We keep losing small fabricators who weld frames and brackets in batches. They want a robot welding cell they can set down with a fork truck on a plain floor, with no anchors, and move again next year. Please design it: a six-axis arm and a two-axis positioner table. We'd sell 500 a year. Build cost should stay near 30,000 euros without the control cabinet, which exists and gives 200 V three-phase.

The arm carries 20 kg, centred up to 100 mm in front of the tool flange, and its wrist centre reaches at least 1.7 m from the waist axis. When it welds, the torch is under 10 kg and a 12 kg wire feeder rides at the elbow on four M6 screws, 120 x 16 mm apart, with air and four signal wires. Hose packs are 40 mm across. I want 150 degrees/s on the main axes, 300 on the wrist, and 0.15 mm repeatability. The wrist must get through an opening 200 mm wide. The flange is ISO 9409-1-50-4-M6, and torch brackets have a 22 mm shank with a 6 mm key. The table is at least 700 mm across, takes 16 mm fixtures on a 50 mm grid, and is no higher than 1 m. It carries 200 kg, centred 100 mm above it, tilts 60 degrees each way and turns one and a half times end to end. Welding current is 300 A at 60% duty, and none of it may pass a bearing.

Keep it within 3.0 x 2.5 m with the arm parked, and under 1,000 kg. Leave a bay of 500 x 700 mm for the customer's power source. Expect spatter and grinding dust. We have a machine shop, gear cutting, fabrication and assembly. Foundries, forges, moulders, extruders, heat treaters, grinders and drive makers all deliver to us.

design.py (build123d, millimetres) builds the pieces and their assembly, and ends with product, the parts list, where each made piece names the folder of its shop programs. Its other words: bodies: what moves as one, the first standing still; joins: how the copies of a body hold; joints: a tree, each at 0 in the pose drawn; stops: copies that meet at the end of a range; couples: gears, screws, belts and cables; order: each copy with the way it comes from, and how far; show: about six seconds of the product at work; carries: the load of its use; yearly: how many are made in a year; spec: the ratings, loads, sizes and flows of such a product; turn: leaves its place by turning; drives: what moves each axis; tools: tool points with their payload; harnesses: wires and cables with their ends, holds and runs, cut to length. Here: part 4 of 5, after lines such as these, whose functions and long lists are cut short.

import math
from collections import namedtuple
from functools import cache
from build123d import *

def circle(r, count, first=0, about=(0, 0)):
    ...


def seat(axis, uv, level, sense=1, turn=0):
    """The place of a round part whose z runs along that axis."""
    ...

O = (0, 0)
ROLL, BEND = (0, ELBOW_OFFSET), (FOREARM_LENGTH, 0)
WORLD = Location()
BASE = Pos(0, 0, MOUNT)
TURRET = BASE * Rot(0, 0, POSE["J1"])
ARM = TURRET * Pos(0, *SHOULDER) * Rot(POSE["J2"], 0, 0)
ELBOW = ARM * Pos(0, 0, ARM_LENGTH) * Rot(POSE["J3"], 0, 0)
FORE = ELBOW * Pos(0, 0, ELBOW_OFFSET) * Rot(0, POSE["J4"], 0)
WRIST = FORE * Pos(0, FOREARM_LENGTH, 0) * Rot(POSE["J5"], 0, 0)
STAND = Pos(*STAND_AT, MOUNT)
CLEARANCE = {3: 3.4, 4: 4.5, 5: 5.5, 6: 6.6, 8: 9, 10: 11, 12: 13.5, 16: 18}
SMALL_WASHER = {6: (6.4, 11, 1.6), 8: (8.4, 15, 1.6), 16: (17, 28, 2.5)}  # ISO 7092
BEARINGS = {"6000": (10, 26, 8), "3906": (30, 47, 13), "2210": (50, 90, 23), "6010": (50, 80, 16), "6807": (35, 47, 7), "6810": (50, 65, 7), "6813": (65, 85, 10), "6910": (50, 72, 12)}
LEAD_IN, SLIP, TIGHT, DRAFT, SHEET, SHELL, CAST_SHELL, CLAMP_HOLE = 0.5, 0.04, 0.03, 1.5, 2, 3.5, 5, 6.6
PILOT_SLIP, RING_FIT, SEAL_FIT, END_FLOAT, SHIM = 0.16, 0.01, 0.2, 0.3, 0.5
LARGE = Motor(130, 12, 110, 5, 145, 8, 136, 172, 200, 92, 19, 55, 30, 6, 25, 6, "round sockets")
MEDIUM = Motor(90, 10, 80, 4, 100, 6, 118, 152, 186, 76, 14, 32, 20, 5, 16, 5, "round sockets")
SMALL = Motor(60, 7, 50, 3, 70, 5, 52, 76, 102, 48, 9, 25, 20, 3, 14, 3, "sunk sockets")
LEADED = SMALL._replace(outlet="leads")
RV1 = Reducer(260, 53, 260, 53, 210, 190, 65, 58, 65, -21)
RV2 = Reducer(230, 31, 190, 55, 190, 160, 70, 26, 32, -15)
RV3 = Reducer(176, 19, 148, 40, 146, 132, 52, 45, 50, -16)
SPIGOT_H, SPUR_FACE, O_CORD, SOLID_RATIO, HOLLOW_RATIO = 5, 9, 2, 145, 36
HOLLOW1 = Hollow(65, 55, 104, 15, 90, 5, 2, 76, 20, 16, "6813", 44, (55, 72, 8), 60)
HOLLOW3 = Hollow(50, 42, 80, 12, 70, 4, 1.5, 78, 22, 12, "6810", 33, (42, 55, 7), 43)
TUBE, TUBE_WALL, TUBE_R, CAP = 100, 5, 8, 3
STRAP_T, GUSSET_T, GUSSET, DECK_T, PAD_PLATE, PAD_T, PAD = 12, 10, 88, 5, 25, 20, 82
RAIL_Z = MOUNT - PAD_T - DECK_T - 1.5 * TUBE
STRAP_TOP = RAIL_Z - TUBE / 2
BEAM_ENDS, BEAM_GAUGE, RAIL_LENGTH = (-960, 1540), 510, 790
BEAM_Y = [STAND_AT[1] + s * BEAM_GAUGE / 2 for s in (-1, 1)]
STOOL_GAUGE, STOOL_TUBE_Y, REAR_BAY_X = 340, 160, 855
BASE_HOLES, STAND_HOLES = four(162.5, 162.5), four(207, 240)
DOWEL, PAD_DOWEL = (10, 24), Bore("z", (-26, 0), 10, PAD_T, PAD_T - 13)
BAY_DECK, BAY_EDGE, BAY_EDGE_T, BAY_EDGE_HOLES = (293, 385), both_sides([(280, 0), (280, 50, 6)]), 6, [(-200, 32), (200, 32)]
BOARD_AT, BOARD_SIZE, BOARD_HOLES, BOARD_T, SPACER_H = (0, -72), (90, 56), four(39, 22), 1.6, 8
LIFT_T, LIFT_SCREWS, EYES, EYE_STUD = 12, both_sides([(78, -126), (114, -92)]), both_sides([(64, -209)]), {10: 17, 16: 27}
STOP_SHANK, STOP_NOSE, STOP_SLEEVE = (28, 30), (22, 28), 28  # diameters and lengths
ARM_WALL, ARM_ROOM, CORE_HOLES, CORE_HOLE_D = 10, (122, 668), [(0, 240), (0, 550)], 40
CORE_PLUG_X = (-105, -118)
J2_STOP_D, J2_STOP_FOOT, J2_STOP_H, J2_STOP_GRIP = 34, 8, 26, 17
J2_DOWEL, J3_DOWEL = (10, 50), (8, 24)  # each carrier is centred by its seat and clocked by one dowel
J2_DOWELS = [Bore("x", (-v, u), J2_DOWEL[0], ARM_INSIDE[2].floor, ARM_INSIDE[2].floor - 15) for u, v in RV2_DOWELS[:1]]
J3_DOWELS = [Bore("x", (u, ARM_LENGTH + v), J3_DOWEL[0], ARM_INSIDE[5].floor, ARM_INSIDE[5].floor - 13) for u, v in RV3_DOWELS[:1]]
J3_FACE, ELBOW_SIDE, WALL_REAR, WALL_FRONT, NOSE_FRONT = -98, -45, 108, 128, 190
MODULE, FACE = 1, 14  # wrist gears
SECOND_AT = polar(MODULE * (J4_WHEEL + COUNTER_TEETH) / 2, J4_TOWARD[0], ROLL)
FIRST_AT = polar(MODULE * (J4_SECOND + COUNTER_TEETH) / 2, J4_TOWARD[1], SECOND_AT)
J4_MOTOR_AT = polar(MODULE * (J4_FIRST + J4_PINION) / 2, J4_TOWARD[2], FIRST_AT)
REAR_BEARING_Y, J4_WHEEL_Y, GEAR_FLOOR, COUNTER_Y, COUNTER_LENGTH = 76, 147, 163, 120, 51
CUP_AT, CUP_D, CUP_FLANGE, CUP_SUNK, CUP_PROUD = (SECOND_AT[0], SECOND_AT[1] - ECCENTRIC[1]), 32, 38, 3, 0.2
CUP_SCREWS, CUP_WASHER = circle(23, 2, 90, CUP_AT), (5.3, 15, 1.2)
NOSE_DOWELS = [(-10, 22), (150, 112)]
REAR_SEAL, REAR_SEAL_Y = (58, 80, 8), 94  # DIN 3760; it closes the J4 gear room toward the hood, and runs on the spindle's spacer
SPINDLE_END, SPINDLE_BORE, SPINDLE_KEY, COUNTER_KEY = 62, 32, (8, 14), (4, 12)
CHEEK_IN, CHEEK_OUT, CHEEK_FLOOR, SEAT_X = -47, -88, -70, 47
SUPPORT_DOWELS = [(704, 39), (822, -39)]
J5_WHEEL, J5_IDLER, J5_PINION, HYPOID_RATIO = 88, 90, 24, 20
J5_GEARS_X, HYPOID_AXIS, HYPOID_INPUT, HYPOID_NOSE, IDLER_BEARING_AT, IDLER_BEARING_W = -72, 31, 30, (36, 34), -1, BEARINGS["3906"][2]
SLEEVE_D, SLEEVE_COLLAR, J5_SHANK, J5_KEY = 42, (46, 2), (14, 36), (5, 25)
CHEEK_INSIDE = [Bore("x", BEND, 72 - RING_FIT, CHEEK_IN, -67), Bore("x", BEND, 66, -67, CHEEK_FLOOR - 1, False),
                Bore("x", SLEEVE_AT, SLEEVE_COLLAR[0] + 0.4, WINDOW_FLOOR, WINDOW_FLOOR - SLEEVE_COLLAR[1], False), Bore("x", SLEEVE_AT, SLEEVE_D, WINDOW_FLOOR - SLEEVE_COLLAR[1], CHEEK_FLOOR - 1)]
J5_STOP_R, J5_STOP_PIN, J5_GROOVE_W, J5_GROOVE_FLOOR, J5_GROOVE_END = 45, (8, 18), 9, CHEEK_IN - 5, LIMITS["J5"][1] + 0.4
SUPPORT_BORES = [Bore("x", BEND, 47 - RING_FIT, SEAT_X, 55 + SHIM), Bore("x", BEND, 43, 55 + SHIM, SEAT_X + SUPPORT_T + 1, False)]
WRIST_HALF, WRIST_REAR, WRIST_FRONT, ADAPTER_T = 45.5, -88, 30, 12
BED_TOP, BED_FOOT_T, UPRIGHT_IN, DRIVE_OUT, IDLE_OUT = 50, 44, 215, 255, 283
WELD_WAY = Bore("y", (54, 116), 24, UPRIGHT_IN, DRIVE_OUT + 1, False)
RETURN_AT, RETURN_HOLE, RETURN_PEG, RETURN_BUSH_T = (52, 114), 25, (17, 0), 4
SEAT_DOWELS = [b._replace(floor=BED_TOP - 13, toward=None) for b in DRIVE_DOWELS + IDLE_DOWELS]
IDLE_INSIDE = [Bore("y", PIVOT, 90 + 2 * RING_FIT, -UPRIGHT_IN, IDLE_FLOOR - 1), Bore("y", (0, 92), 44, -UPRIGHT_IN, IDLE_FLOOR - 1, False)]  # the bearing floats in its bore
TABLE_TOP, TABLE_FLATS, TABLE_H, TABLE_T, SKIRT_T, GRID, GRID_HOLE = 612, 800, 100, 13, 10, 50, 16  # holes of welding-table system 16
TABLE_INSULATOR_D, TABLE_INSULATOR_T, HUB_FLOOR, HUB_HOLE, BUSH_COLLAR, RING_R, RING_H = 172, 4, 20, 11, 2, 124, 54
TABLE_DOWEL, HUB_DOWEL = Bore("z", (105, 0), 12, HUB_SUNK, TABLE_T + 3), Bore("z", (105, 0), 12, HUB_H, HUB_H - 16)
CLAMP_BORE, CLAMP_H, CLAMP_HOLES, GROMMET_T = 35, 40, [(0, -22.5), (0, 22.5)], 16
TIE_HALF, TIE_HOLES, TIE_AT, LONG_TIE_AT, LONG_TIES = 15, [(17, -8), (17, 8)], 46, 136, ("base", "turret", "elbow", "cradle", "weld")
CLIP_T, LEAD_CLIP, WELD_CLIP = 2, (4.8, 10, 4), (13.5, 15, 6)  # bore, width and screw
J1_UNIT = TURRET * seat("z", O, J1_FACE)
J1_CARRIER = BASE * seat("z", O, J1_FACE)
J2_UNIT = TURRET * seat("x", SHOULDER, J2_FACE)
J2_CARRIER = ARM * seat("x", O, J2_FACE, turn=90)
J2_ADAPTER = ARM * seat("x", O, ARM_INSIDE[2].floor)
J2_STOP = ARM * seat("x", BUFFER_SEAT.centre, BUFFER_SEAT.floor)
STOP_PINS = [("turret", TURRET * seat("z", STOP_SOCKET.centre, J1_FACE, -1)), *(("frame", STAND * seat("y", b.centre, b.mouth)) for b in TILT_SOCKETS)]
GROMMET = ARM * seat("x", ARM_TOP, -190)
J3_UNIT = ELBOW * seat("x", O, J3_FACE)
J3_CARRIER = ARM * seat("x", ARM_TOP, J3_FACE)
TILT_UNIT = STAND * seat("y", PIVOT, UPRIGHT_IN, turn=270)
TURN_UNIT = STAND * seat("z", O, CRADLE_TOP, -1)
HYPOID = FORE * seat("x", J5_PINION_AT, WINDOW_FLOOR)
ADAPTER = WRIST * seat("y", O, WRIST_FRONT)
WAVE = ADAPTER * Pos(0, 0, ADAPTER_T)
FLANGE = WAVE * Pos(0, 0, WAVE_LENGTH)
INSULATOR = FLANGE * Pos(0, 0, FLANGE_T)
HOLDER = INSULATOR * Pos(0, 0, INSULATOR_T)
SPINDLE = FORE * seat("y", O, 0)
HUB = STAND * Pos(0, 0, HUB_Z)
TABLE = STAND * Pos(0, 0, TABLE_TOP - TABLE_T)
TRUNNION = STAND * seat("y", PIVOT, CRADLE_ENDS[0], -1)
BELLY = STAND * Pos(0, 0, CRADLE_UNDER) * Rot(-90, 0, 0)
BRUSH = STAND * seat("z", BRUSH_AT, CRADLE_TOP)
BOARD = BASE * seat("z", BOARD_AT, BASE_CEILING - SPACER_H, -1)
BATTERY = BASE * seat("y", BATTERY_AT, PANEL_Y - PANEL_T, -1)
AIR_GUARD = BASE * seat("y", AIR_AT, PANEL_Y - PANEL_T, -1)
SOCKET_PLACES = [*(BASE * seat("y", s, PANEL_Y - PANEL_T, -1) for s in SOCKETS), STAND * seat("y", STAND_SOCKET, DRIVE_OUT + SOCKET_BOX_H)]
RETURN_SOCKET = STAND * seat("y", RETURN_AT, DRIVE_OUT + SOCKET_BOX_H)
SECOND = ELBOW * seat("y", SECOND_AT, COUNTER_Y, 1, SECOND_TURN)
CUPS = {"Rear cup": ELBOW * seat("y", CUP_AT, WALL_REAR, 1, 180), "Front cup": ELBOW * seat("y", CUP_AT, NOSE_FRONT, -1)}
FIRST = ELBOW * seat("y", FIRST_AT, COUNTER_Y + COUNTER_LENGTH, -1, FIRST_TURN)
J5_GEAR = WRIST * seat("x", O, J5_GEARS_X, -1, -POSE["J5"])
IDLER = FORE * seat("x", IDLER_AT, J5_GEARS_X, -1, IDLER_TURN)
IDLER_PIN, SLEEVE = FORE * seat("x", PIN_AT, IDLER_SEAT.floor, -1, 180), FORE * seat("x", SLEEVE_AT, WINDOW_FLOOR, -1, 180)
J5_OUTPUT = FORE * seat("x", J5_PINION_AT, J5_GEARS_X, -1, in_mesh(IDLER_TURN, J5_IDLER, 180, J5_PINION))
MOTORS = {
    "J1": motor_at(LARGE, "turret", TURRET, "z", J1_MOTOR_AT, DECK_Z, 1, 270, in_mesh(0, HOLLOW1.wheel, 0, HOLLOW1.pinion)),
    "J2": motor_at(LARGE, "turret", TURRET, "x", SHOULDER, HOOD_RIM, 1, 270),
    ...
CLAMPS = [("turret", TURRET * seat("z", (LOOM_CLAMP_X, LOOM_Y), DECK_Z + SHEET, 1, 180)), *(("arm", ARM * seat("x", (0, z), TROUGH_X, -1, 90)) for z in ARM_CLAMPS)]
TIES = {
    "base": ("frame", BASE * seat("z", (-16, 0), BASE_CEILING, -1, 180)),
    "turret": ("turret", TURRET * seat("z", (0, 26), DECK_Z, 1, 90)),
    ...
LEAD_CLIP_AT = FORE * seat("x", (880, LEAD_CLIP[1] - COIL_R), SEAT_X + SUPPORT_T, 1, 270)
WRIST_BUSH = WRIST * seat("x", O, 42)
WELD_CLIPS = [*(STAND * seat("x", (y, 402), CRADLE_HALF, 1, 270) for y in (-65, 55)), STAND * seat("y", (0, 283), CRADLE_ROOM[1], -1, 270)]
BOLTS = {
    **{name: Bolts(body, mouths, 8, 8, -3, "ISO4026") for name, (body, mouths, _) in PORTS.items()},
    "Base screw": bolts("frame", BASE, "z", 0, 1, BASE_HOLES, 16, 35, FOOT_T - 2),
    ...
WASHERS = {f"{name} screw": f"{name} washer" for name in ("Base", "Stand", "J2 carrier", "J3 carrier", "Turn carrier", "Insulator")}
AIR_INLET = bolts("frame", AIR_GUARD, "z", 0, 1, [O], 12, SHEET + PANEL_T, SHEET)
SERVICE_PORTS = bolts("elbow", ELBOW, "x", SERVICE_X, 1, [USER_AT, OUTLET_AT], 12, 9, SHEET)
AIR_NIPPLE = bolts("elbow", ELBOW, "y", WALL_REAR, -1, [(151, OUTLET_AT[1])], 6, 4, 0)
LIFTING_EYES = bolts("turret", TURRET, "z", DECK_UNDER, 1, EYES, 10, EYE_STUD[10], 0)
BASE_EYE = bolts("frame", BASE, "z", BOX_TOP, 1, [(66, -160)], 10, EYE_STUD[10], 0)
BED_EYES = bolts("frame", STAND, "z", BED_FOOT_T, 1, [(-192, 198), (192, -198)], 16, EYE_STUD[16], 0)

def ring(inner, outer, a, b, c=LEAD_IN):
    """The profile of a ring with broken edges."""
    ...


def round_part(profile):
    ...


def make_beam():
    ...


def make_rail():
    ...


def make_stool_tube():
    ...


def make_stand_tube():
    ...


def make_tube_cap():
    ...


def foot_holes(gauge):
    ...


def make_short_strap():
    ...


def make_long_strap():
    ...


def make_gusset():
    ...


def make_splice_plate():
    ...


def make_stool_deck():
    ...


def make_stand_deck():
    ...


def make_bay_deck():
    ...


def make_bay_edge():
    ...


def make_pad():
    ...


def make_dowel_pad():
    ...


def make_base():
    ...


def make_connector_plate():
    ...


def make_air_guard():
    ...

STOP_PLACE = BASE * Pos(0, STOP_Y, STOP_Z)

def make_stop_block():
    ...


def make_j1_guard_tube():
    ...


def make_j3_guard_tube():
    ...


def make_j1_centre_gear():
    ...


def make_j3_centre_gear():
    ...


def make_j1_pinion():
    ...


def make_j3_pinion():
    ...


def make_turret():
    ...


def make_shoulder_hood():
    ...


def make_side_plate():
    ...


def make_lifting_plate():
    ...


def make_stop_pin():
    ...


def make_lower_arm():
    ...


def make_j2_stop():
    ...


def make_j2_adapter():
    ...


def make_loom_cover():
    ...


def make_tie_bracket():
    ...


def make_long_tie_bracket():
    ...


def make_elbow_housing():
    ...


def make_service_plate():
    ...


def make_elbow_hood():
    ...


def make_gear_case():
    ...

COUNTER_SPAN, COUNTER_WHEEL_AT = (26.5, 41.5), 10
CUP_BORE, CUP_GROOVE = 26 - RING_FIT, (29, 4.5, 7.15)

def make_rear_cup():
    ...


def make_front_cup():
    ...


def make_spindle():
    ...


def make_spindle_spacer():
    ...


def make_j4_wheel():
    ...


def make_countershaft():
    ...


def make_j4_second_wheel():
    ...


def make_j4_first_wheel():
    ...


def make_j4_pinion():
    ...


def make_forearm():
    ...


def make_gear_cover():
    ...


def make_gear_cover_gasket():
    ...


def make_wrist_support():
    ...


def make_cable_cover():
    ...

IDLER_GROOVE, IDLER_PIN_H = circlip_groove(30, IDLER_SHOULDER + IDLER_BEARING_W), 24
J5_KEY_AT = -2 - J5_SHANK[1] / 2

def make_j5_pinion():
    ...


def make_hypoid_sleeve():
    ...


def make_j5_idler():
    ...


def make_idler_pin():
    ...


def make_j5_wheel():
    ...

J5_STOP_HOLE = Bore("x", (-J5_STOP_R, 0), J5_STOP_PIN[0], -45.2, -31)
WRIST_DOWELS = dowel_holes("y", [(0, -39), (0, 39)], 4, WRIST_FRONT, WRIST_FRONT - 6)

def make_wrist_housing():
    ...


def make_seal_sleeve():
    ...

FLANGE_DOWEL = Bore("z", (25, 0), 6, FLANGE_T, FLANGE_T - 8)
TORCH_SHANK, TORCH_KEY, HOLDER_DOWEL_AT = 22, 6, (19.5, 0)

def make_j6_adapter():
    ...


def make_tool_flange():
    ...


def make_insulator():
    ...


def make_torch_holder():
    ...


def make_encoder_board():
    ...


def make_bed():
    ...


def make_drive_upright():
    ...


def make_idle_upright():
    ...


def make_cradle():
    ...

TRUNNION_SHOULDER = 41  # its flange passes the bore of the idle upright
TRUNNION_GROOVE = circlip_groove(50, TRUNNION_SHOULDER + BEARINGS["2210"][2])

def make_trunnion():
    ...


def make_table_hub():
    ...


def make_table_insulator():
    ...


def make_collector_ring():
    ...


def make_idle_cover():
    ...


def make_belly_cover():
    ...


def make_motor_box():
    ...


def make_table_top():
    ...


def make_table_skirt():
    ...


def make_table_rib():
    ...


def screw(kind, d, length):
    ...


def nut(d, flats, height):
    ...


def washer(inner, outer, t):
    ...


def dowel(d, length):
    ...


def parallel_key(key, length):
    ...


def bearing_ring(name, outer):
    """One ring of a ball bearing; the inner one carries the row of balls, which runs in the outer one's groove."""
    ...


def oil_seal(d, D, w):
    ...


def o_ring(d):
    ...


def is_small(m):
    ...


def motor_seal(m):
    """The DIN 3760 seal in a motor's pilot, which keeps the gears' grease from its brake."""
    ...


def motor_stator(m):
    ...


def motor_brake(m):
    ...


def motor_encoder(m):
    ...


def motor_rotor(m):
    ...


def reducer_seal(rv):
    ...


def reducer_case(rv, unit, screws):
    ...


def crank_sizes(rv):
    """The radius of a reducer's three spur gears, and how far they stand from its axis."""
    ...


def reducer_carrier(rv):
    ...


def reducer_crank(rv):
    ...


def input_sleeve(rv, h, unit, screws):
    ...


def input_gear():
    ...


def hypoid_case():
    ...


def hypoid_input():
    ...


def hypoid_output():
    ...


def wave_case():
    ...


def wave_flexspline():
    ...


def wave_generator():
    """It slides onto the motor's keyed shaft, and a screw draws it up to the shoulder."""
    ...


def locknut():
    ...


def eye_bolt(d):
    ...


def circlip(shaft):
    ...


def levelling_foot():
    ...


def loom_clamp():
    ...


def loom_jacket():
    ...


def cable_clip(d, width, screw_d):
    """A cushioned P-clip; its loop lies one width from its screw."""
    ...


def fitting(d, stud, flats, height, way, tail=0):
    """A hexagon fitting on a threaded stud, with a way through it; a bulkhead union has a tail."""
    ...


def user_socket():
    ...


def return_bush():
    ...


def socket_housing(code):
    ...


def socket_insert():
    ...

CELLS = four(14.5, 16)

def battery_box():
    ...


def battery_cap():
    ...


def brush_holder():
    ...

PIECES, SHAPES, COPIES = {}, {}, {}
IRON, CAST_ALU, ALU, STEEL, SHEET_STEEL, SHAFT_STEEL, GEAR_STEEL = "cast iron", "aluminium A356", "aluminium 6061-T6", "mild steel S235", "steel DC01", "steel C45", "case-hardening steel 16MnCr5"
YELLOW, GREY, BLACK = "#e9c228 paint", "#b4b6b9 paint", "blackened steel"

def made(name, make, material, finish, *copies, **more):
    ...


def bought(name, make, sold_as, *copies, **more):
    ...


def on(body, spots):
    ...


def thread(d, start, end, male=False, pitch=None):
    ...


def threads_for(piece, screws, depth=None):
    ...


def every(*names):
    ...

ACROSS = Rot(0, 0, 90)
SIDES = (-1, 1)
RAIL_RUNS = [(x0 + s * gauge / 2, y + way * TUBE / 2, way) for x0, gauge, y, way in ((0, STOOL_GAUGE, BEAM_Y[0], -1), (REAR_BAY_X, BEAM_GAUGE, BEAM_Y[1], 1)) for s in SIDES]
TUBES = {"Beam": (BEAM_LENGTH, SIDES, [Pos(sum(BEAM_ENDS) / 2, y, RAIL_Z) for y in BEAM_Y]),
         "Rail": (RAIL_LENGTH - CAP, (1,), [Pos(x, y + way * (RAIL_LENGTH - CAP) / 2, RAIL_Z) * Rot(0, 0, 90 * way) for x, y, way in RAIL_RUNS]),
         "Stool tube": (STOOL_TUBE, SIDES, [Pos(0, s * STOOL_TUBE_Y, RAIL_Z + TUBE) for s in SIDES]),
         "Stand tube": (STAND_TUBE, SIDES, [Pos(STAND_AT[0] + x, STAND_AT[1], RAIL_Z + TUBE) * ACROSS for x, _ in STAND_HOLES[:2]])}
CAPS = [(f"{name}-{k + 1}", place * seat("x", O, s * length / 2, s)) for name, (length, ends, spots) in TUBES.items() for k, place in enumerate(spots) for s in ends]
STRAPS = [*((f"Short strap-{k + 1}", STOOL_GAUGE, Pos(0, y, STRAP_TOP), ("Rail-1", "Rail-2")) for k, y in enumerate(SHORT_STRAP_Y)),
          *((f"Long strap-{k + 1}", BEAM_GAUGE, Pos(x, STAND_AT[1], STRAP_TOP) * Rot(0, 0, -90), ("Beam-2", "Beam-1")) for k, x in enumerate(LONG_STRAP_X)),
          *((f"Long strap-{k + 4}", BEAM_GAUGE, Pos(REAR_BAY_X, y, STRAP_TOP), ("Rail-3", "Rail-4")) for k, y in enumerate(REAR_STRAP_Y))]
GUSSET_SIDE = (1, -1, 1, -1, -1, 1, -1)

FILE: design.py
GUSSETS = [(name, tube, place * Pos(s * (gauge + TUBE) / 2, side * 38 + s * GUSSET_T / 2, 0) * Rot(0, 0, 90 - 90 * s) * Rot(90, 0, 0))
           for (name, gauge, place, tubes), side in zip(STRAPS, GUSSET_SIDE) for s, tube in zip(SIDES, tubes)]
FEET = [place * Pos(*p) for _, gauge, place, _ in STRAPS for p in foot_holes(gauge)]

made("Beam", make_beam, STEEL, GREY, *on("frame", TUBES["Beam"][2]))
made("Rail", make_rail, STEEL, GREY, *on("frame", TUBES["Rail"][2]))
made("Stool tube", make_stool_tube, STEEL, GREY, *on("frame", TUBES["Stool tube"][2]))
made("Stand tube", make_stand_tube, STEEL, GREY, *on("frame", TUBES["Stand tube"][2]))
made("Tube cap", make_tube_cap, STEEL, GREY, *on("frame", [place for _, place in CAPS]))
made("Short strap", make_short_strap, STEEL, GREY, *on("frame", [s[2] * Pos(0, 0, -STRAP_T) for s in STRAPS[:2]]))
made("Long strap", make_long_strap, STEEL, GREY, *on("frame", [s[2] * Pos(0, 0, -STRAP_T) for s in STRAPS[2:]]))
made("Gusset", make_gusset, STEEL, GREY, *on("frame", [g[2] for g in GUSSETS]))
made("Splice plate", make_splice_plate, STEEL, GREY, *on("frame", [Pos(x, y - 45 * way, STRAP_TOP - GUSSET_T) * Rot(0, 0, 90 + 90 * way) for x, y, way in RAIL_RUNS]))
made("Stool deck", make_stool_deck, STEEL, GREY, ("frame", BASE * Pos(0, 0, -PAD_T - DECK_T)))
made("Stand deck", make_stand_deck, STEEL, GREY, ("frame", STAND * Pos(0, 0, -PAD_T - DECK_T)))
BAY = Pos(REAR_BAY_X, BEAM_Y[1] + (TUBE + RAIL_LENGTH) / 2, RAIL_Z + TUBE / 2)
made("Bay deck", make_bay_deck, STEEL, GREY, ("frame", BAY))
made("Bay edge", make_bay_edge, STEEL, GREY, *on("frame", [BAY * Rot(0, 0, 90 * k) * Pos(0, 2 * BAY_EDGE_T - BAY_DECK[1 - k % 2], DECK_T) * Rot(90, 0, 0) for k in range(4)]))
PADS = [link * Pos(x, y, -PAD_T) * Rot(0, 0, 180 * (x < 0)) for link, holes in ((BASE, BASE_HOLES), (STAND, STAND_HOLES)) for x, y in holes]
made("Pad", make_pad, STEEL, GREY, *on("frame", PADS[1::2]))
made("Dowel pad", make_dowel_pad, STEEL, GREY, *on("frame", PADS[::2]))
bought("Pad dowel", lambda: dowel(*DOWEL), "ISO2338 {}x{}".format(*DOWEL), *on("frame", [p * Pos(*PAD_DOWEL.centre, PAD_T - DOWEL[1] / 2) for p in PADS[::2]]))
bought("Levelling foot", levelling_foot, "levelling foot M16, non-slip pad 48", *on("frame", [f * Pos(0, 0, -STRAP_TOP) for f in FEET]), material="steel", finish="zinc steel", grams=270,
       threads=[thread(16, [0, 0, 18], [0, 0, STRAP_TOP + 12], True)])
bought("Foot nut", lambda: nut(16, 24, 8), "ISO4035 M16", *on("frame", FEET))

made("Base", make_base, IRON, YELLOW, ("frame", BASE))
made("Connector plate", make_connector_plate, STEEL, YELLOW, ("frame", BASE))
made("Air guard", make_air_guard, SHEET_STEEL, YELLOW, ("frame", AIR_GUARD))
made("Stop block", make_stop_block, STEEL, YELLOW, ("frame", STOP_PLACE))
made("Encoder board", make_encoder_board, "FR4", "green plastic", ("frame", BOARD))
made("Tie bracket", make_tie_bracket, SHEET_STEEL, "zinc steel", *(TIES[name] for name in TIES if name not in LONG_TIES))
made("Long tie bracket", make_long_tie_bracket, SHEET_STEEL, "zinc steel", *(TIES[name] for name in LONG_TIES))
made("J1 guard tube", make_j1_guard_tube, SHAFT_STEEL, "steel", ("frame", J1_CARRIER))
made("J1 centre gear", make_j1_centre_gear, GEAR_STEEL, "steel", ("J1 centre gear", J1_UNIT))
made("J1 pinion", make_j1_pinion, GEAR_STEEL, "steel", ("J1 rotor", MOTORS["J1"][3]))
made("Turret", make_turret, IRON, YELLOW, ("turret", TURRET))
made("Shoulder hood", make_shoulder_hood, "ABS V0", "#e9c228 plastic", ("turret", TURRET))
made("Side plate", make_side_plate, SHEET_STEEL, YELLOW, ("turret", TURRET))
made("Lifting plate", make_lifting_plate, STEEL, BLACK, ("turret", TURRET))
made("Stop pin", make_stop_pin, "alloy steel 42CrMo4", BLACK, *STOP_PINS)
made("Lower arm", make_lower_arm, CAST_ALU, YELLOW, ("arm", ARM))
made("J2 adapter", make_j2_adapter, ALU, "aluminium", ("arm", J2_ADAPTER))
made("J2 stop", make_j2_stop, SHAFT_STEEL, BLACK, ("arm", J2_STOP))
made("Loom cover", make_loom_cover, SHEET_STEEL, YELLOW, ("arm", ARM))
made("J3 guard tube", make_j3_guard_tube, SHAFT_STEEL, "steel", ("arm", J3_CARRIER))
made("J3 centre gear", make_j3_centre_gear, GEAR_STEEL, "steel", ("J3 centre gear", J3_UNIT))
made("J3 pinion", make_j3_pinion, GEAR_STEEL, "steel", ("J3 rotor", MOTORS["J3"][3]))
made("Elbow housing", make_elbow_housing, CAST_ALU, YELLOW, ("elbow", ELBOW))
made("Elbow hood", make_elbow_hood, "ABS V0", "#e9c228 plastic", ("elbow", ELBOW))
made("Service plate", make_service_plate, SHEET_STEEL, "zinc steel", ("elbow", ELBOW))
made("Gear case", make_gear_case, CAST_ALU, YELLOW, ("elbow", ELBOW))
made("Spindle", make_spindle, "alloy steel 42CrMo4", YELLOW, ("forearm", SPINDLE), threads=[thread(50, [0, 0, SPINDLE_END], [0, 0, REAR_BEARING_Y + 2], True, 1.5)])
made("Spindle spacer", make_spindle_spacer, SHAFT_STEEL, "steel", ("forearm", SPINDLE))
made("J4 wheel", make_j4_wheel, GEAR_STEEL, "steel", ("forearm", SPINDLE))
made("Countershaft", make_countershaft, GEAR_STEEL, "steel", ("J4 second shaft", SECOND), ("J4 first shaft", FIRST))
made("J4 second wheel", make_j4_second_wheel, GEAR_STEEL, "steel", ("J4 second shaft", SECOND * Pos(0, 0, COUNTER_WHEEL_AT)))
made("J4 first wheel", make_j4_first_wheel, GEAR_STEEL, "steel", ("J4 first shaft", FIRST * Pos(0, 0, COUNTER_WHEEL_AT)))
made("J4 pinion", make_j4_pinion, GEAR_STEEL, "steel", ("J4 rotor", MOTORS["J4"][3]))
made("Rear cup", make_rear_cup, SHAFT_STEEL, BLACK, ("elbow", CUPS["Rear cup"]))
made("Front cup", make_front_cup, SHAFT_STEEL, BLACK, ("elbow", CUPS["Front cup"]))
made("Forearm", make_forearm, CAST_ALU, YELLOW, ("forearm", FORE))
made("Gear cover", make_gear_cover, "aluminium 5052-H32", YELLOW, ("forearm", FORE))
made("Gear cover gasket", make_gear_cover_gasket, "rubber NBR", "black rubber", ("forearm", FORE))
made("Wrist support", make_wrist_support, ALU, YELLOW, ("forearm", FORE))
made("Cable cover", make_cable_cover, CAST_ALU, YELLOW, ("forearm", FORE))
made("J5 pinion", make_j5_pinion, GEAR_STEEL, "steel", ("J5 pinion", J5_OUTPUT))
made("J5 idler", make_j5_idler, GEAR_STEEL, "steel", ("J5 idler", IDLER))
made("Idler pin", make_idler_pin, SHAFT_STEEL, "steel", ("forearm", IDLER_PIN))
made("Hypoid sleeve", make_hypoid_sleeve, SHAFT_STEEL, "steel", ("forearm", SLEEVE))
made("J5 wheel", make_j5_wheel, GEAR_STEEL, "steel", ("wrist", J5_GEAR))
made("Wrist housing", make_wrist_housing, CAST_ALU, YELLOW, ("wrist", WRIST))
made("Seal sleeve", make_seal_sleeve, GEAR_STEEL, "steel", ("wrist", WRIST * seat("x", O, 0, -1)))
made("J6 adapter", make_j6_adapter, ALU, "black anodised aluminium", ("wrist", ADAPTER))
made("Tool flange", make_tool_flange, SHAFT_STEEL, BLACK, ("flange", FLANGE))
made("Insulator", make_insulator, "phenolic laminate", "black plastic", ("flange", INSULATOR))
made("Torch holder", make_torch_holder, ALU, "aluminium", ("flange", HOLDER))

made("Bed", make_bed, IRON, YELLOW, ("frame", STAND))
made("Drive upright", make_drive_upright, IRON, YELLOW, ("frame", STAND))
made("Idle upright", make_idle_upright, IRON, YELLOW, ("frame", STAND))
made("Idle cover", make_idle_cover, CAST_ALU, YELLOW, ("frame", STAND))
made("Motor box", make_motor_box, CAST_ALU, YELLOW, ("frame", STAND))
made("Cradle", make_cradle, IRON, YELLOW, ("cradle", STAND))
made("Belly cover", make_belly_cover, CAST_ALU, YELLOW, ("cradle", BELLY))
made("Trunnion", make_trunnion, SHAFT_STEEL, BLACK, ("cradle", TRUNNION))
made("Table hub", make_table_hub, IRON, "steel", ("table", HUB))
made("Table insulator", make_table_insulator, "phenolic laminate", "#7a4a22 plastic", ("table", HUB))
made("Collector ring", make_collector_ring, "copper", "copper", ("table", HUB))
made("Table top", make_table_top, "structural steel S355", "steel", ("table", TABLE))
made("Table skirt", make_table_skirt, "structural steel S355", "steel", *on("table", [TABLE * Rot(0, 0, 45 * k) * Pos(0, SKIRT_T - TABLE_FLATS / 2, 0) * Rot(90, 0, 0) for k in range(8)]))
made("Table rib", make_table_rib, "structural steel S355", "steel", *on("table", [TABLE * Rot(0, 0, 90 * k) * Pos(0, SKIRT_T / 2, 0) * Rot(90, 0, 0) for k in range(4)]))

SERVO = {LARGE: ("Large", "AC servo motor 200 V 2.5 kW 9 N m 4000 rpm with shaft oil seal, 24 V 12 N m brake and absolute encoder", (5900, 2100, 2100, 300)),
         MEDIUM: ("Medium", "AC servo motor 200 V 1 kW 4 N m 4000 rpm with shaft oil seal, 24 V 5 N m brake and absolute encoder", (3000, 1100, 1000, 200)),
         SMALL: ("Small", "AC servo motor 200 V 0.4 kW 0.8 N m 5000 rpm with shaft oil seal, 24 V 1.3 N m brake and absolute encoder", (700, 270, 380, 80)),
         LEADED: ("Wrist", "AC servo motor 200 V 0.4 kW 0.8 N m 5000 rpm with shaft oil seal, 24 V 1.3 N m brake, absolute encoder and flexing leads", (700, 270, 380, 80))}
for m, (size, sold_as, grams) in SERVO.items():
    cases = [(body, case) for kind, body, case, _ in MOTORS.values() if kind is m]
    rotors = [(f"{j} rotor", rotor) for j, (kind, _, _, rotor) in MOTORS.items() if kind is m]
    bought(f"{size} motor stator", lambda m=m: motor_stator(m), sold_as, *cases, material="steel", finish="black paint", grams=grams[0])
    bought(f"{size} motor rotor", lambda m=m: motor_rotor(m), sold_as, *rotors, material="steel", finish="steel", grams=grams[1], threads=[thread(m.end_screw, [0, 0, -m.reach], [0, 0, 16 - m.reach])])
    bought(f"{size} motor brake", lambda m=m: motor_brake(m), sold_as, *((b, c * Pos(0, 0, m.stator)) for b, c in cases), material="steel", finish="dark grey paint", grams=grams[2])
    bought(f"{size} motor encoder", lambda m=m: motor_encoder(m), sold_as, *cases, material="PA6-GF30", finish="#c0281e plastic", grams=grams[3])
    bought(f"{size} motor oil seal", lambda m=m: oil_seal(*motor_seal(m)), sold_as, *((b, c * seat("z", O, motor_seal(m)[2] - m.pilot_h, -1)) for b, c in cases),
           material="rubber NBR", finish="black rubber", grams=5)
    bought(f"{size} motor key", lambda m=m: parallel_key(m.key, m.key_length), f"parallel key DIN 6885 {m.key}x{m.key}x{m.key_length}",
           *((b, r * Pos(m.shaft / 2, 0, m.seat / 2 - m.reach)) for b, r in rotors), material="steel", finish="steel", grams=round(m.key ** 2 * (m.key_length - 1) * 0.0078, 1))
    if not is_small(m):
        bought(f"{size} motor O-ring", lambda m=m: o_ring(m.pilot + 2), f"ORING {m.pilot + 2}x{O_CORD}", *((b, c * Pos(0, 0, 0.4 * O_CORD)) for b, c in cases))

REDUCERS = {"Waist": (RV1, f"hollow cycloidal reducer 980 N m {HOLLOW_RATIO}:1 with main bearings", (9000, 7600, 240), ("turret", J1_UNIT, "J1 case screw"), ("frame", J1_CARRIER, None)),
            "Shoulder": (RV2, f"cycloidal reducer 1080 N m {SOLID_RATIO}:1 with main bearings", (6400, 7600, 190), ("turret", J2_UNIT, "J2 case screw"), ("arm", J2_CARRIER, "J2 carrier screw")),
            "Elbow": (RV3, f"hollow cycloidal reducer 490 N m {HOLLOW_RATIO}:1 with main bearings", (2300, 2900, 120), ("elbow", J3_UNIT, "J3 case screw"), ("arm", J3_CARRIER, "J3 carrier screw"))}
for size, (rv, sold_as, grams, case, carrier) in REDUCERS.items():
    cases = [case[:2], *([("frame", TILT_UNIT), ("cradle", TURN_UNIT)] if rv is RV2 else [])]
    carriers = [carrier[:2], *([("cradle", TILT_UNIT), ("table", TURN_UNIT)] if rv is RV2 else [])]
    bought(f"{size} reducer case", lambda rv=rv, case=case: reducer_case(rv, *case[1:]), sold_as, *cases, material="steel", finish="black paint", grams=grams[0], threads=threads_for(*case[1:]) if rv is RV1 else [])
    bought(f"{size} reducer carrier", lambda rv=rv: reducer_carrier(rv), sold_as, *carriers, material="steel", finish="steel", grams=grams[1], threads=[] if rv is RV1 else threads_for(*carrier[1:], 18))
    bought(f"{size} reducer crank", lambda rv=rv: reducer_crank(rv), sold_as, *((b, c * Pos(*p)) for b, c in carriers for p in circle(crank_sizes(rv)[1], 3)), material="steel", finish="steel", grams=grams[2])
    bought(f"{size} reducer oil seal", lambda rv=rv: oil_seal(*reducer_seal(rv)), sold_as, *((b, c * Pos(0, 0, -rv.neck_h)) for b, c in cases), material="rubber NBR", finish="#5a2a22 rubber", grams=40)
    bought(f"{size} case O-ring", lambda rv=rv: o_ring(rv.spigot + 2), f"ORING {rv.spigot + 2}x{O_CORD}", *((b, c * Pos(0, 0, -0.4 * O_CORD)) for b, c in cases))
    bought(f"{size} carrier O-ring", lambda rv=rv: o_ring(rv.carrier - 8), f"ORING {rv.carrier - 8}x{O_CORD}", *((b, c * Pos(0, 0, 0.4 * O_CORD - rv.length)) for b, c in carriers))
for size, j, rv, h, unit, grams in (("Waist", "J1", RV1, HOLLOW1, J1_UNIT, 830), ("Elbow", "J3", RV3, HOLLOW3, J3_UNIT, 420)):
    bought(f"{size} reducer input", lambda a=(rv, h, unit, f"{j} gear screw"): input_sleeve(*a), REDUCERS[size][1], (f"{j} centre gear", unit), material="steel", finish="steel", grams=grams,
           threads=threads_for(unit, f"{j} gear screw", 10))
    m, _, _, rotor = MOTORS[j]
    bought(f"{j} end washer", lambda m=m: washer(CLEARANCE[m.end_screw], m.shaft + 5, 3), f"shaft end washer M{m.end_screw} x {m.shaft + 5} x 3", (f"{j} rotor", rotor * Pos(0, 0, -m.reach - 4)), material="steel", finish=BLACK, grams=8)
bought("Adapter O-ring", lambda: o_ring(154), f"ORING 154x{O_CORD}", ("arm", J2_ADAPTER * Pos(0, 0, 0.4 * O_CORD)))
bought("Shoulder reducer input", input_gear, REDUCERS["Shoulder"][1], *((f"{j} rotor", MOTORS[j][3]) for j in ("J2", "Tilt", "Turn")), material="steel", finish="steel", grams=140)

HYPOID_UNIT, WAVE_UNIT = f"hollow-shaft hypoid gearbox {HYPOID_RATIO}:1 16 N m, 32 N m peak, 2 arcmin", "strain wave reducer size 20 50:1 with crossed-roller bearing and oil seal"
bought("Hypoid case", hypoid_case, HYPOID_UNIT, ("forearm", HYPOID), material="aluminium", finish="aluminium", grams=620, threads=threads_for(HYPOID, "Hypoid screw", 11) + threads_for(HYPOID, "J5 motor screw", 11))
bought("Hypoid input", hypoid_input, HYPOID_UNIT, ("J5 rotor", MOTORS["J5"][3]), material="steel", finish="steel", grams=30)
bought("Hypoid output", hypoid_output, HYPOID_UNIT, ("J5 pinion", J5_OUTPUT), material="steel", finish="steel", grams=170)
bought("Circular spline", wave_case, WAVE_UNIT, ("wrist", WAVE), material="steel", finish=BLACK, grams=620)
bought("Flexspline", wave_flexspline, WAVE_UNIT, ("flange", WAVE), material="steel", finish=BLACK, grams=260, threads=threads_for(WAVE, "Flange screw", 10))
bought("Wave generator", wave_generator, WAVE_UNIT, ("J6 rotor", MOTORS["J6"][3]), material="steel", finish="steel", grams=100)

BEARING_LIST = {  # size, grams, and for each the bodies of its inner and outer ring and its place
    "J1 gear bearing": ("6813", 130, [("J1 centre gear", "turret", J1_UNIT * Pos(0, 0, HOLLOW1.bearing_at))]),
    "J3 gear bearing": ("6810", 52, [("J3 centre gear", "elbow", J3_UNIT * Pos(0, 0, HOLLOW3.bearing_at))]),
    "Spindle bearing": ("6010", 260, [("forearm", "elbow", SPINDLE * Pos(0, 0, y)) for y in (GEAR_FLOOR, REAR_BEARING_Y)]),
    "Countershaft bearing": ("6000", 19, [(b, "elbow", ELBOW * seat("y", c, y)) for y in (GEAR_FLOOR, COUNTER_Y) for b, c in (("J4 second shaft", SECOND_AT), ("J4 first shaft", FIRST_AT))]),
    "J4 pinion bearing": ("6000", 19, [("J4 rotor", "elbow", ELBOW * seat("y", J4_MOTOR_AT, GEAR_FLOOR))]),
    "Idler bearing": ("3906", 70, [("forearm", "J5 idler", IDLER * Pos(0, 0, IDLER_BEARING_AT))]),  # its two rows are drawn as one
    "J5 main bearing": ("6910", 130, [("wrist", "forearm", FORE * seat("x", BEND, CHEEK_INSIDE[0].floor))]),
    "J5 support bearing": ("6807", 30, [("wrist", "forearm", FORE * seat("x", BEND, SUPPORT_BORES[0].floor - SHIM, -1))]),
    "Trunnion bearing": ("2210", 570, [("cradle", "frame", TRUNNION * Pos(0, 0, TRUNNION_SHOULDER))]),  # self-aligning; its two rows are drawn as one
}
TIGHT_BEARINGS = ("Spindle bearing", "Idler bearing")  # their seats take up the wider clearance of class C3
for name, (size, grams, seats) in BEARING_LIST.items():
    sold_as = "ball bearing {} 2RS {}x{}x{}".format(size, *BEARINGS[size]) + (" C3" if name in TIGHT_BEARINGS else "")
    for k, ring_name in enumerate(("inner", "outer")):
        bought(f"{name} {ring_name}", lambda a=(size, k): bearing_ring(*a), sold_as, *((s[k], s[2]) for s in seats), material="bearing steel 100Cr6", finish="steel", grams=grams / 2)
# Every seal is open toward its gears
for name, size, where in (("J1 tube seal", HOLLOW1.seal, ("turret", J1_UNIT * seat("z", O, HOLLOW1.seal_at + HOLLOW1.seal[2], -1))),
                          ("J3 tube seal", HOLLOW3.seal, ("elbow", J3_UNIT * seat("z", O, HOLLOW3.seal_at + HOLLOW3.seal[2], -1))),
                          ("J4 rear seal", REAR_SEAL, ("elbow", ELBOW * seat("y", ROLL, REAR_SEAL_Y))),
                          ("J4 oil seal", (58, 72, 8), ("elbow", ELBOW * seat("y", ROLL, NOSE_FRONT, -1))), ("J5 oil seal", (56, 72, 7), ("forearm", FORE * seat("x", BEND, CHEEK_IN - LEAD_IN, -1)))):
    bought(name, lambda s=size: oil_seal(s[0], s[1] + SEAL_FIT, s[2]), "radial shaft seal {}x{}x{}".format(*size), where, material="rubber NBR", finish="black rubber", grams=20)

STEEL_PART = {"material": "steel", "finish": "steel"}
bought("Spindle locknut", locknut, "locknut KMK 10 M50x1.5 with locking insert", ("forearm", SPINDLE * Pos(0, 0, REAR_BEARING_Y)), **STEEL_PART, grams=180, threads=[thread(50, [0, 0, -14], [0, 0, 0], False, 1.5)])
# The shims are picked at assembly, 0.1 to 1 thick, to preload the bearing pairs of J4 and J5
bought("Spindle shim", lambda: washer(72, 79.8, SHIM), f"bearing shim 72 x 80 x {SHIM}", ("elbow", ELBOW * seat("y", ROLL, REAR_BEARING_Y - SHIM)), **STEEL_PART, grams=3.6)
bought("Support shim", lambda: washer(42, 46.8, SHIM), f"bearing shim 42 x 47 x {SHIM}", ("forearm", FORE * seat("x", BEND, SUPPORT_BORES[0].floor, -1)), **STEEL_PART, grams=1.3)
bought("Spindle key", lambda: parallel_key(*SPINDLE_KEY), "square key 8x8x14", ("forearm", SPINDLE * Pos(25, 0, J4_WHEEL_Y + 8)), **STEEL_PART, grams=6)
bought("Gear key", lambda: parallel_key(*COUNTER_KEY), "parallel key DIN 6885 4x4x12",
       *((b, p * Pos(6, 0, FACE / 2)) for n in ("J4 second wheel", "J4 first wheel") for b, p in COPIES[n]), **STEEL_PART, grams=1.4)
bought("J5 key", lambda: parallel_key(*J5_KEY), "parallel key DIN 6885 5x5x25", ("J5 pinion", J5_OUTPUT * Pos(J5_SHANK[0] / 2, 0, J5_KEY_AT)), **STEEL_PART, grams=4.7)
bought("Idler circlip", lambda: circlip(30), "circlip DIN 471 30x1.5", ("forearm", IDLER_PIN * Pos(0, 0, IDLER_GROOVE[1])), material="spring steel", finish=BLACK, grams=4, flexible=True)
bought("Cup O-ring", lambda: o_ring(CUP_GROOVE[0]), f"ORING {CUP_GROOVE[0]}x{O_CORD}", *on("elbow", [p * Pos(0, 0, sum(CUP_GROOVE[1:]) / 2) for p in CUPS.values()]))
bought("Cup washer", lambda: washer(*CUP_WASHER), "large washer DIN 9021 size 5", *on("elbow", [p * Pos(0, 0, CUP_PROUD) for cup in CUPS for p in BOLTS[f"{cup} screw"].places]), **STEEL_PART, grams=1.5)
bought("Plug washer", lambda: washer(8.2, 14, 1), "copper sealing ring DIN 7603 8 x 14", *on("forearm", BOLTS["J5 grease plug"].places), material="copper", finish="copper", grams=0.9)
bought("J2 dowel", lambda: dowel(*J2_DOWEL), "ISO2338 {}x{}".format(*J2_DOWEL), *on("arm", [ARM * seat("x", b.centre, b.floor + 1) for b in J2_DOWELS]))
bought("J3 dowel", lambda: dowel(*J3_DOWEL), "ISO2338 {}x{}".format(*J3_DOWEL), *on("arm", [ARM * seat("x", b.centre, b.floor + 1) for b in J3_DOWELS]))
bought("J5 stop pin", lambda: dowel(*J5_STOP_PIN), "ISO2338 {}x{}".format(*J5_STOP_PIN), ("wrist", WRIST * seat("x", J5_STOP_HOLE.centre, J5_GROOVE_FLOOR + 0.5)))
bought("Gear case dowel", lambda: dowel(6, 14), "ISO2338 6x14", *on("elbow", [ELBOW * seat("y", p, WALL_FRONT - 7) for p in NOSE_DOWELS]))
bought("Support dowel", lambda: dowel(4, 12), "ISO2338 4x12", *on("forearm", [FORE * seat("x", p, SEAT_X - 5) for p in SUPPORT_DOWELS]))
bought("Adapter dowel", lambda: dowel(4, 12), "ISO2338 4x12", *on("wrist", [WRIST * seat("y", b.centre, WRIST_FRONT - 5) for b in WRIST_DOWELS]))
bought("Flange dowel", lambda: dowel(6, 14), "ISO2338 6x14", ("flange", INSULATOR * Pos(*FLANGE_DOWEL.centre, -7)))
bought("Holder dowel", lambda: dowel(5, 12), "ISO2338 5x12", ("flange", HOLDER * Pos(*HOLDER_DOWEL_AT, -6)))
bought("Eye bolt", lambda: eye_bolt(10), "eye bolt DIN 580 M10", *on("turret", [p * Rot(0, 0, -40) for p in LIFTING_EYES.places]), ("frame", BASE_EYE.places[0] * Rot(0, 0, -20)),
       material="steel", finish="zinc steel", grams=110, threads=[thread(10, [0, 0, 0], [0, 0, -EYE_STUD[10]], True)])
bought("Bed eye bolt", lambda: eye_bolt(16), "eye bolt DIN 580 M16", *on("frame", [p * ACROSS for p in BED_EYES.places]),
       material="steel", finish="zinc steel", grams=280, threads=[thread(16, [0, 0, 0], [0, 0, -EYE_STUD[16]], True)])
bought("Eye bolt nut", lambda: nut(10, 16, 5), "ISO4035 M10", *on("turret", [p * Pos(0, 0, -LIFT_T - 5) for p in LIFTING_EYES.places]))
bought("J2 buffer", lambda: round_part(ring(J2_STOP_D - 1, 42, J2_STOP_FOOT, J2_STOP_H, 1)), f"rubber buffer sleeve 42 x {J2_STOP_D - 1} x 18", ("arm", J2_STOP), material="rubber NR", finish="black rubber", grams=10)
bought("Stop buffer", lambda: round_part(ring(STOP_NOSE[0] - 1, STOP_SLEEVE, 2, STOP_NOSE[1])), "rubber buffer sleeve 28 x 21 x 26", *STOP_PINS, material="rubber NR", finish="black rubber", grams=8)
bought("Core plug", lambda: dowel(CORE_HOLE_D + 1, 6), f"rubber blanking plug {CORE_HOLE_D}", *on("arm", [ARM * seat("x", at, x, -1) for at, x in zip(CORE_HOLES, CORE_PLUG_X)]),
       material="rubber NBR", finish="black rubber", grams=9)
bought("Loom clamp", loom_clamp, f"split cable clamp block {CLAMP_BORE}", *CLAMPS, material="PA6", finish="#e9c228 plastic", grams=35)
RUBBER_PART, BRASS_PART = {"material": "rubber NBR", "finish": "black rubber"}, {"material": "brass", "finish": "chrome"}
bought("Loom grommet", lambda: round_part(ring(CLAMP_BORE, 67.5, 0, GROMMET_T, 2)), f"split rubber cable bush 66 x {CLAMP_BORE}", ("arm", GROMMET), **RUBBER_PART, grams=45)
bought("Loom jacket", loom_jacket, f"wrap-round cable jacket {CLAMP_BORE}, spatter-proof", ("arm", ARM), material="silicone", finish="#8d8f94 rubber", grams=70)  # the loom twists freely in it
bought("Stand grommet", lambda: round_part(ring(36, 45, 0, GROMMET_T, 1)), "split rubber cable bush 44 x 36", ("frame", STAND * seat("y", IDLE_INSIDE[1].centre, -UPRIGHT_IN, -1)), **RUBBER_PART, grams=10)
bought("Weld grommet", lambda: round_part(ring(18, 25, 0, GROMMET_T, 1)), "rubber cable bush 24 x 18", ("frame", STAND * seat("y", WELD_WAY.centre, UPRIGHT_IN)), **RUBBER_PART, grams=4)
bought("Wrist bush", lambda: round_part(ring(LEAD_CLIP[0], 29, 0, 10, 1.5)), "split rubber cable bush 28 x 4.8", ("wrist", WRIST_BUSH), **RUBBER_PART, grams=7)
bought("Lead clip", lambda: cable_clip(*LEAD_CLIP), "cushioned P-clip 4.8", ("forearm", LEAD_CLIP_AT), material="steel", finish="zinc steel", grams=4)
bought("Weld clip", lambda: cable_clip(*WELD_CLIP), "cushioned P-clip 13.5", *on("cradle", WELD_CLIPS), material="steel", finish="zinc steel", grams=12)

bought("Air inlet", lambda: fitting(12, AIR_INLET.length, 16, 20, 4, 12), "push-in bulkhead union M12 for 5 mm hose", ("frame", AIR_GUARD * Pos(0, 0, SHEET)), **BRASS_PART, grams=35,
       threads=[thread(12, [0, 0, 0], [0, 0, -AIR_INLET.length], True)])
bought("Air outlet", lambda: fitting(12, SERVICE_PORTS.length, 16, 13, 4), "push-in fitting M12 for 5 mm hose", ("elbow", SERVICE_PORTS.places[1] * Pos(0, 0, SHEET)), **BRASS_PART, grams=24,
       threads=[thread(12, [0, 0, 0], [0, 0, -SERVICE_PORTS.length], True)])
bought("Air nipple", lambda: fitting(6, AIR_NIPPLE.length, 11, 17, 3), "push-in fitting M6 for 5 mm hose", *on("elbow", AIR_NIPPLE.places), **BRASS_PART, grams=9,
       threads=[thread(6, [0, 0, 0], [0, 0, -AIR_NIPPLE.length], True)])
bought("User socket", user_socket, "round panel socket, 4 contacts 2 A 60 V", ("elbow", SERVICE_PORTS.places[0] * Pos(0, 0, SHEET)), **BRASS_PART, grams=18,
       threads=[thread(12, [0, 0, 0], [0, 0, -SERVICE_PORTS.length], True)])
PANEL_SOCKETS = {"Signal": (24, "5 A 50 V", 80), "Socket": (42, "16 A 400 V", 140), "Stand": (32, "16 A 400 V", 250)}  # contacts, rating, and the angle between the coding keys
for (name, (contacts, rating, code)), place in zip(PANEL_SOCKETS.items(), SOCKET_PLACES):
    sold_as = f"heavy-duty panel socket, {contacts} contacts {rating}, keys at {code} degrees, leading earth contact bonded to its shell"
    bought(f"{name} housing", lambda c=code: socket_housing(c), sold_as, ("frame", place), material="aluminium", finish="#6b7078 paint", grams=260)
    bought(f"{name} insert", socket_insert, sold_as, ("frame", place), material="PC", finish="grey plastic", grams=70)
BATTERY_UNIT, RETURN_UNIT = "battery box for 4 C cells 6 V", "insulated welding cable panel socket 35-70, 300 A, with a peg against turning"
bought("Stand socket nut", lambda: nut(4, 7, 3.2), "ISO4032 M4", *on("frame", [p * Pos(0, 0, -3.2) for p in BOLTS["Stand socket screw"].places]))
bought("Battery box", battery_box, BATTERY_UNIT, ("frame", BATTERY), material="ABS", finish="black plastic", grams=120, threads=threads_for(BATTERY, "Battery cap screw"))
bought("Battery cap", battery_cap, "cap of the battery box", ("frame", BATTERY), material="ABS", finish="black plastic", grams=30)
bought("Cell", lambda: dowel(26.2, 50), "alkaline cell C 1.5 V", *on("frame", [BATTERY * Pos(*p, -45.5) for p in CELLS]), material="steel", finish="copper", grams=67)
bought("Board spacer", lambda: washer(3.2, 6, SPACER_H), "brass spacer 3.2 x 6 x 8", *on("frame", BOLTS["Board screw"].places), **BRASS_PART, grams=1.4)  # they earth the screens
bought("Return brush", brush_holder, "sprung copper-graphite welding return brush 300 A in insulated holder", ("cradle", BRUSH), material="brass", finish="brass", grams=800)
bought("Return socket", lambda: round_part([(0, -30), (10, -30), (10, RETURN_BUSH_T), (16, RETURN_BUSH_T), (15, 22, 2), (6.5, 22), (6.5, -4), (0, -4)]), RETURN_UNIT, ("frame", RETURN_SOCKET),
       material="brass", finish="black plastic", grams=95, threads=[thread(20, [0, 0, 0], [0, 0, -30], True, 1.5)])
bought("Return socket bush", return_bush, RETURN_UNIT, ("frame", RETURN_SOCKET), material="bakelite", finish="black plastic", grams=7)
bought("Return socket washer", lambda: washer(20.2, 36, RETURN_BUSH_T), "insulating washer 20 x 36 x 4", ("frame", RETURN_SOCKET * Pos(0, 0, -CAST_SHELL - RETURN_BUSH_T)),
       material="bakelite", finish="black plastic", grams=4)
bought("Return socket nut", lambda: nut(20, 26, 5), "locknut M20x1.5", ("frame", RETURN_SOCKET * Pos(0, 0, -CAST_SHELL - RETURN_BUSH_T - 5)), material="brass", finish="brass", grams=11,
       threads=[thread(20, [0, 0, 0], [0, 0, 5], False, 1.5)])
bought("Insulating bush", lambda: round_part([(4.1, 0.5), (5.4, 0.5), (5.4, HUB_FLOOR), (8, HUB_FLOOR), (8, HUB_FLOOR + BUSH_COLLAR), (4.1, HUB_FLOOR + BUSH_COLLAR)]), "flanged insulating bush for M8, 20 long",
       *on("table", [p * Pos(0, 0, TABLE_INSULATOR_T) for p in BOLTS["Turn carrier screw"].places]), material="phenolic laminate", finish="#7a4a22 plastic", grams=1.5)
bought("Table dowel", lambda: dowel(TABLE_DOWEL.d, 24), "ISO2338 12x24", ("table", HUB * Pos(*HUB_DOWEL.centre, HUB_DOWEL.floor + 1)))
bought("Upright dowel", lambda: dowel(*DOWEL), "ISO2338 {}x{}".format(*DOWEL), *on("frame", [STAND * Pos(*b.centre, BED_TOP - DOWEL[1] / 2) for b in SEAT_DOWELS]))
bought("Trunnion circlip", lambda: circlip(50), "circlip DIN 471 50x2", ("cradle", TRUNNION * Pos(0, 0, TRUNNION_GROOVE[1])), material="spring steel", finish=BLACK, grams=11, flexible=True)
for name, b in BOLTS.items():
    under = SMALL_WASHER[b.d] if name in WASHERS else (0, 0, 0)
    bought(name, lambda b=b: screw(b.kind, b.d, b.length), f"{b.kind} M{b.d}x{b.length}", *on(b.body, [p * Pos(0, 0, b.grip + under[2]) for p in b.places]), finish=BLACK)
    if name in WASHERS:
        bought(WASHERS[name], lambda w=under: washer(*w), f"hardened washer ISO 7092 300 HV size {b.d}", *on(b.body, [p * Pos(0, 0, b.grip) for p in b.places]), **STEEL_PART,
               grams=round((under[1] ** 2 - under[0] ** 2) * under[2] * 0.0062, 1))


# ---------------------------------------------------------------- order of assembly
def point(link, *xyz):
    return [round(v, 3) for v in (link * Pos(*xyz)).position]


def heading(link, *xyz):
    return [round(v, 6) for v in (link * Pos(*xyz)).position - link.position]


def put(what, link=None, way=1, travel=60):
    """A step: copies, or all of a piece, come along the z of a place, or along a direction in it."""
    names = every(what) if isinstance(what, str) and what in COPIES else [what] if isinstance(what, str) else what
    return {"put": names, "from": heading(link, *(way if isinstance(way, tuple) else (0, 0, way))), "travel": travel} if link else {"put": names}


def led_in(what, link, *moves):
    """A step of several straight moves, listed from the piece's place outward."""
    return put(what) | {"path": [heading(link, *move) for move in moves]}


def fasten(*names, sunk=0):
    """Steps that lay washers and drive sets of screws, one step for each direction."""
    steps = {}
    for name in names:
        for copy, place in zip(every(name), BOLTS[name].places):
            steps.setdefault((name, *heading(place, 0, 0, 1)), put([], place, 1, BOLTS[name].length + sunk + 2))["put"].append(copy)
    return [*(put(WASHERS[name], BOLTS[name].places[0], 1, 20) for name in names if name in WASHERS), *steps.values()]


def group(name, *steps):
    return {"group": name, "steps": list(steps)}


def bearing(name, k=1):
    return [f"{name} inner-{k}", f"{name} outer-{k}"]


def motor_part(j, part):
    m = MOTORS[j][0]
    return f"{SERVO[m][0]} motor {part}-{[k for k in MOTORS if MOTORS[k][0] is m].index(j) + 1}"


def motor_group(j, *fitted):
    """A motor with its key, O-ring, and what sits on its shaft."""
    m, _, case, rotor = MOTORS[j]
    ring_on = [] if is_small(m) else [put(motor_part(j, "O-ring"), case, -1, 70)]
    return group(f"{j} motor", put([motor_part(j, p) for p in ("stator", "rotor", "brake", "encoder", "oil seal")]), *ring_on, put(motor_part(j, "key"), rotor, (1, 0, 0), 15),
                 *(put(f, rotor, -1, 50) for f in fitted), *(fasten(f"{j} draw screw") if fitted else []))


def fit_motor(j, *fitted):
    return [motor_group(j, *fitted), put(f"@{j} motor", MOTORS[j][2], 1, 75), *fasten(f"{j} motor screw")]


def reducer(size, unit, k=1):
    parts = [f"{size} reducer {p}-{k}" for p in ("case", "carrier", "oil seal", *(["input"] if size != "Shoulder" else []))] + [f"{size} reducer crank-{3 * k - i}" for i in range(3)]
    return [put(parts), put(f"{size} case O-ring-{k}", unit, 1, 70), put(f"{size} carrier O-ring-{k}", unit, -1, 10)]


def fit_cup(name, its_bearing):
    k, place = list(CUPS).index(name) + 1, CUPS[name]
    return [group(name.lower(), put(name), put(bearing("Countershaft bearing", its_bearing), place, 1, 15), put(f"Cup O-ring-{k}", place, 1, 30)), put(f"@{name.lower()}", place, -1, 35),
            put([f"Cup washer-{2 * k - 1}", f"Cup washer-{2 * k}"], place, -1, 10), *fasten(f"{name} screw")]


def bracket(name):
    alike = [other for other in TIES if (other in LONG_TIES) == (name in LONG_TIES)]
    return f"{'Long tie' if name in LONG_TIES else 'Tie'} bracket-{alike.index(name) + 1}"


def fit_bracket(*names):
    return [step for name in names for step in (put(bracket(name), TIES[name][1], 1, 20), *fasten(f"{name.title()} bracket screw"))]


def cap_tubes(*names):
    return [put(f"Tube cap-{k + 1}", place, 1, 10) for k, (tube, place) in enumerate(CAPS) if tube.startswith(names)]


def stool(name, *pads):
    return group(name.lower(), put(f"{name} tube"), *cap_tubes(name), put(f"{name} deck", WORLD), put([f"{pad}-{k}" for pad in ("Pad", "Dowel pad") for k in pads], WORLD))


LEFT, RIGHT, AHEAD, BEHIND, UPWARD, DOWNWARD = (-1, 0, 0), (1, 0, 0), (0, 1, 0), (0, -1, 0), (0, 0, 1), (0, 0, -1)
ORDER = [
    put("Beam"), put("Rail", WORLD, 1, 120), *cap_tubes("Beam", "Rail"), put(every("Short strap", "Long strap", "Splice plate"), WORLD, -1, 20), put("Gusset", WORLD, 1, 220),
    put("Bay deck", WORLD), put("Bay edge", WORLD),
    stool("Stool", 1, 2), put("@stool", WORLD), stool("Stand", 3, 4), put("@stand", WORLD), put("Pad dowel", WORLD, 1, 20),
    put("Levelling foot", WORLD, -1, 30), put("Foot nut", WORLD, 1, 20),
    group("base", put("Base"), *fit_bracket("base"), put("Board spacer", BOARD, 1, 220), put("Encoder board", BOARD, 1, 220), *fasten("Board screw"),
          put("Stop block", BASE), *fasten("Stop screw"), put("Eye bolt-3", BASE)),
    put("@base", BASE), *fasten("Base screw"),
    group("J1 reducer", *reducer("Waist", J1_UNIT), put("J1 guard tube", J1_UNIT, -1, 150)),
    put("@J1 reducer", BASE), *fasten("J1 carrier screw"), put("J1 centre gear", J1_UNIT, 1, 70), *fasten("J1 gear screw"),
    group("turret", put("Turret"), put("J1 tube seal", TURRET, -1, 75), put(bearing("J1 gear bearing"), TURRET, -1), put("Lifting plate", TURRET, -1), *fasten("Lifting plate screw"), put(["Eye bolt-1", "Eye bolt-2"], TURRET),
          put("Eye bolt nut", TURRET, -1, 15), put("Stop pin-1", TURRET, -1), put("Stop buffer-1", TURRET, -1)),
    # Two guide studs in the case's threads lead the turret down, and likewise the J3 reducer into the elbow
    put("@turret", BASE, 1, 120), *fasten("J1 case screw"), *fit_bracket("turret"), *fit_motor("J1", "J1 pinion", "J1 end washer"),
    group("J2 reducer", *reducer("Shoulder", J2_UNIT)), put("@J2 reducer", J2_UNIT, -1), *fasten("J2 case screw"),
    group("arm", put("Lower arm"), put(every("J2 dowel", "J3 dowel"), ARM, RIGHT, 90), put("Adapter O-ring", ARM, RIGHT, 80), put("J2 adapter", ARM, RIGHT, 80), put("J2 stop", J2_STOP, 1, 30), put("J2 buffer", J2_STOP, 1, 30),
          put("Core plug", ARM, RIGHT, 20), *fasten("J2 stop screw", "Spare stop plug", "J2 grease plug")),
    put("@arm", ARM, LEFT), *fasten("J2 carrier screw"),
    *fit_motor("J2", "Shoulder reducer input-1"),
    group("J3 reducer", *reducer("Elbow", J3_UNIT), put("J3 guard tube", J3_UNIT, -1, 120), put("J3 centre gear", J3_UNIT), *fasten("J3 gear screw")),
    group("elbow", put("Elbow housing"), put("Spindle shim", ELBOW, AHEAD), put(bearing("Spindle bearing", 2), ELBOW, AHEAD), put("J4 rear seal", ELBOW, AHEAD),
          put("J3 tube seal", ELBOW, LEFT), put(bearing("J3 gear bearing"), ELBOW, LEFT), put("@J3 reducer", ELBOW, LEFT, 70), *fasten("J3 case screw"),
          put(bearing("Countershaft bearing", 4), ELBOW, AHEAD, 15), *fit_cup("Rear cup", 3), put("Gear case dowel", ELBOW, AHEAD, 15),
          put("Service plate", ELBOW, RIGHT, 10), *fasten("Service plate screw"), put(every("User socket", "Air outlet"), ELBOW, RIGHT, 15), put("Air nipple", ELBOW, BEHIND, 10)),
    put("@elbow", ELBOW, RIGHT), *fasten("J3 carrier screw"),
    group("J6 drive", put("J6 adapter"), *fit_motor("J6", "Wave generator"), put(every("Circular spline", "Flexspline"), WAVE, 1, 30)),
    group("wrist", put("Wrist housing"), put(every("Seal sleeve", "J5 stop pin"), WRIST, LEFT, 35),
          put("Adapter dowel", WAVE, 1, 15), put("@J6 drive", WAVE, 1, 110), *fasten("Strain wave screw"), put("Tool flange", WAVE, 1, 10), *fasten("Flange screw")),
    group("J5 pinion", put("J5 pinion"), put("J5 key", J5_OUTPUT, RIGHT, 10)),
    group("J5 drive", put(every("Hypoid case", "Hypoid input", "Hypoid output")), put("@J5 pinion", J5_OUTPUT, 1, 40), put("Hypoid sleeve", J5_OUTPUT), *fit_motor("J5")),
    group("idler", put("J5 idler"), put(bearing("Idler bearing"), IDLER, -1, 15), put("Idler pin", IDLER, -1, 20), put("Idler circlip", IDLER, 1, 10)),
    group("support", put("Wrist support"), put("Support shim", FORE, LEFT, 15), put(bearing("J5 support bearing"), FORE, LEFT, 15)),
    group("gear case", put("Gear case"), put(bearing("Spindle bearing"), ELBOW, BEHIND), put("J4 oil seal", ELBOW, AHEAD, 15), put(bearing("Countershaft bearing", 2), ELBOW, BEHIND),
          put(bearing("J4 pinion bearing"), ELBOW, BEHIND), *fit_cup("Front cup", 1)),
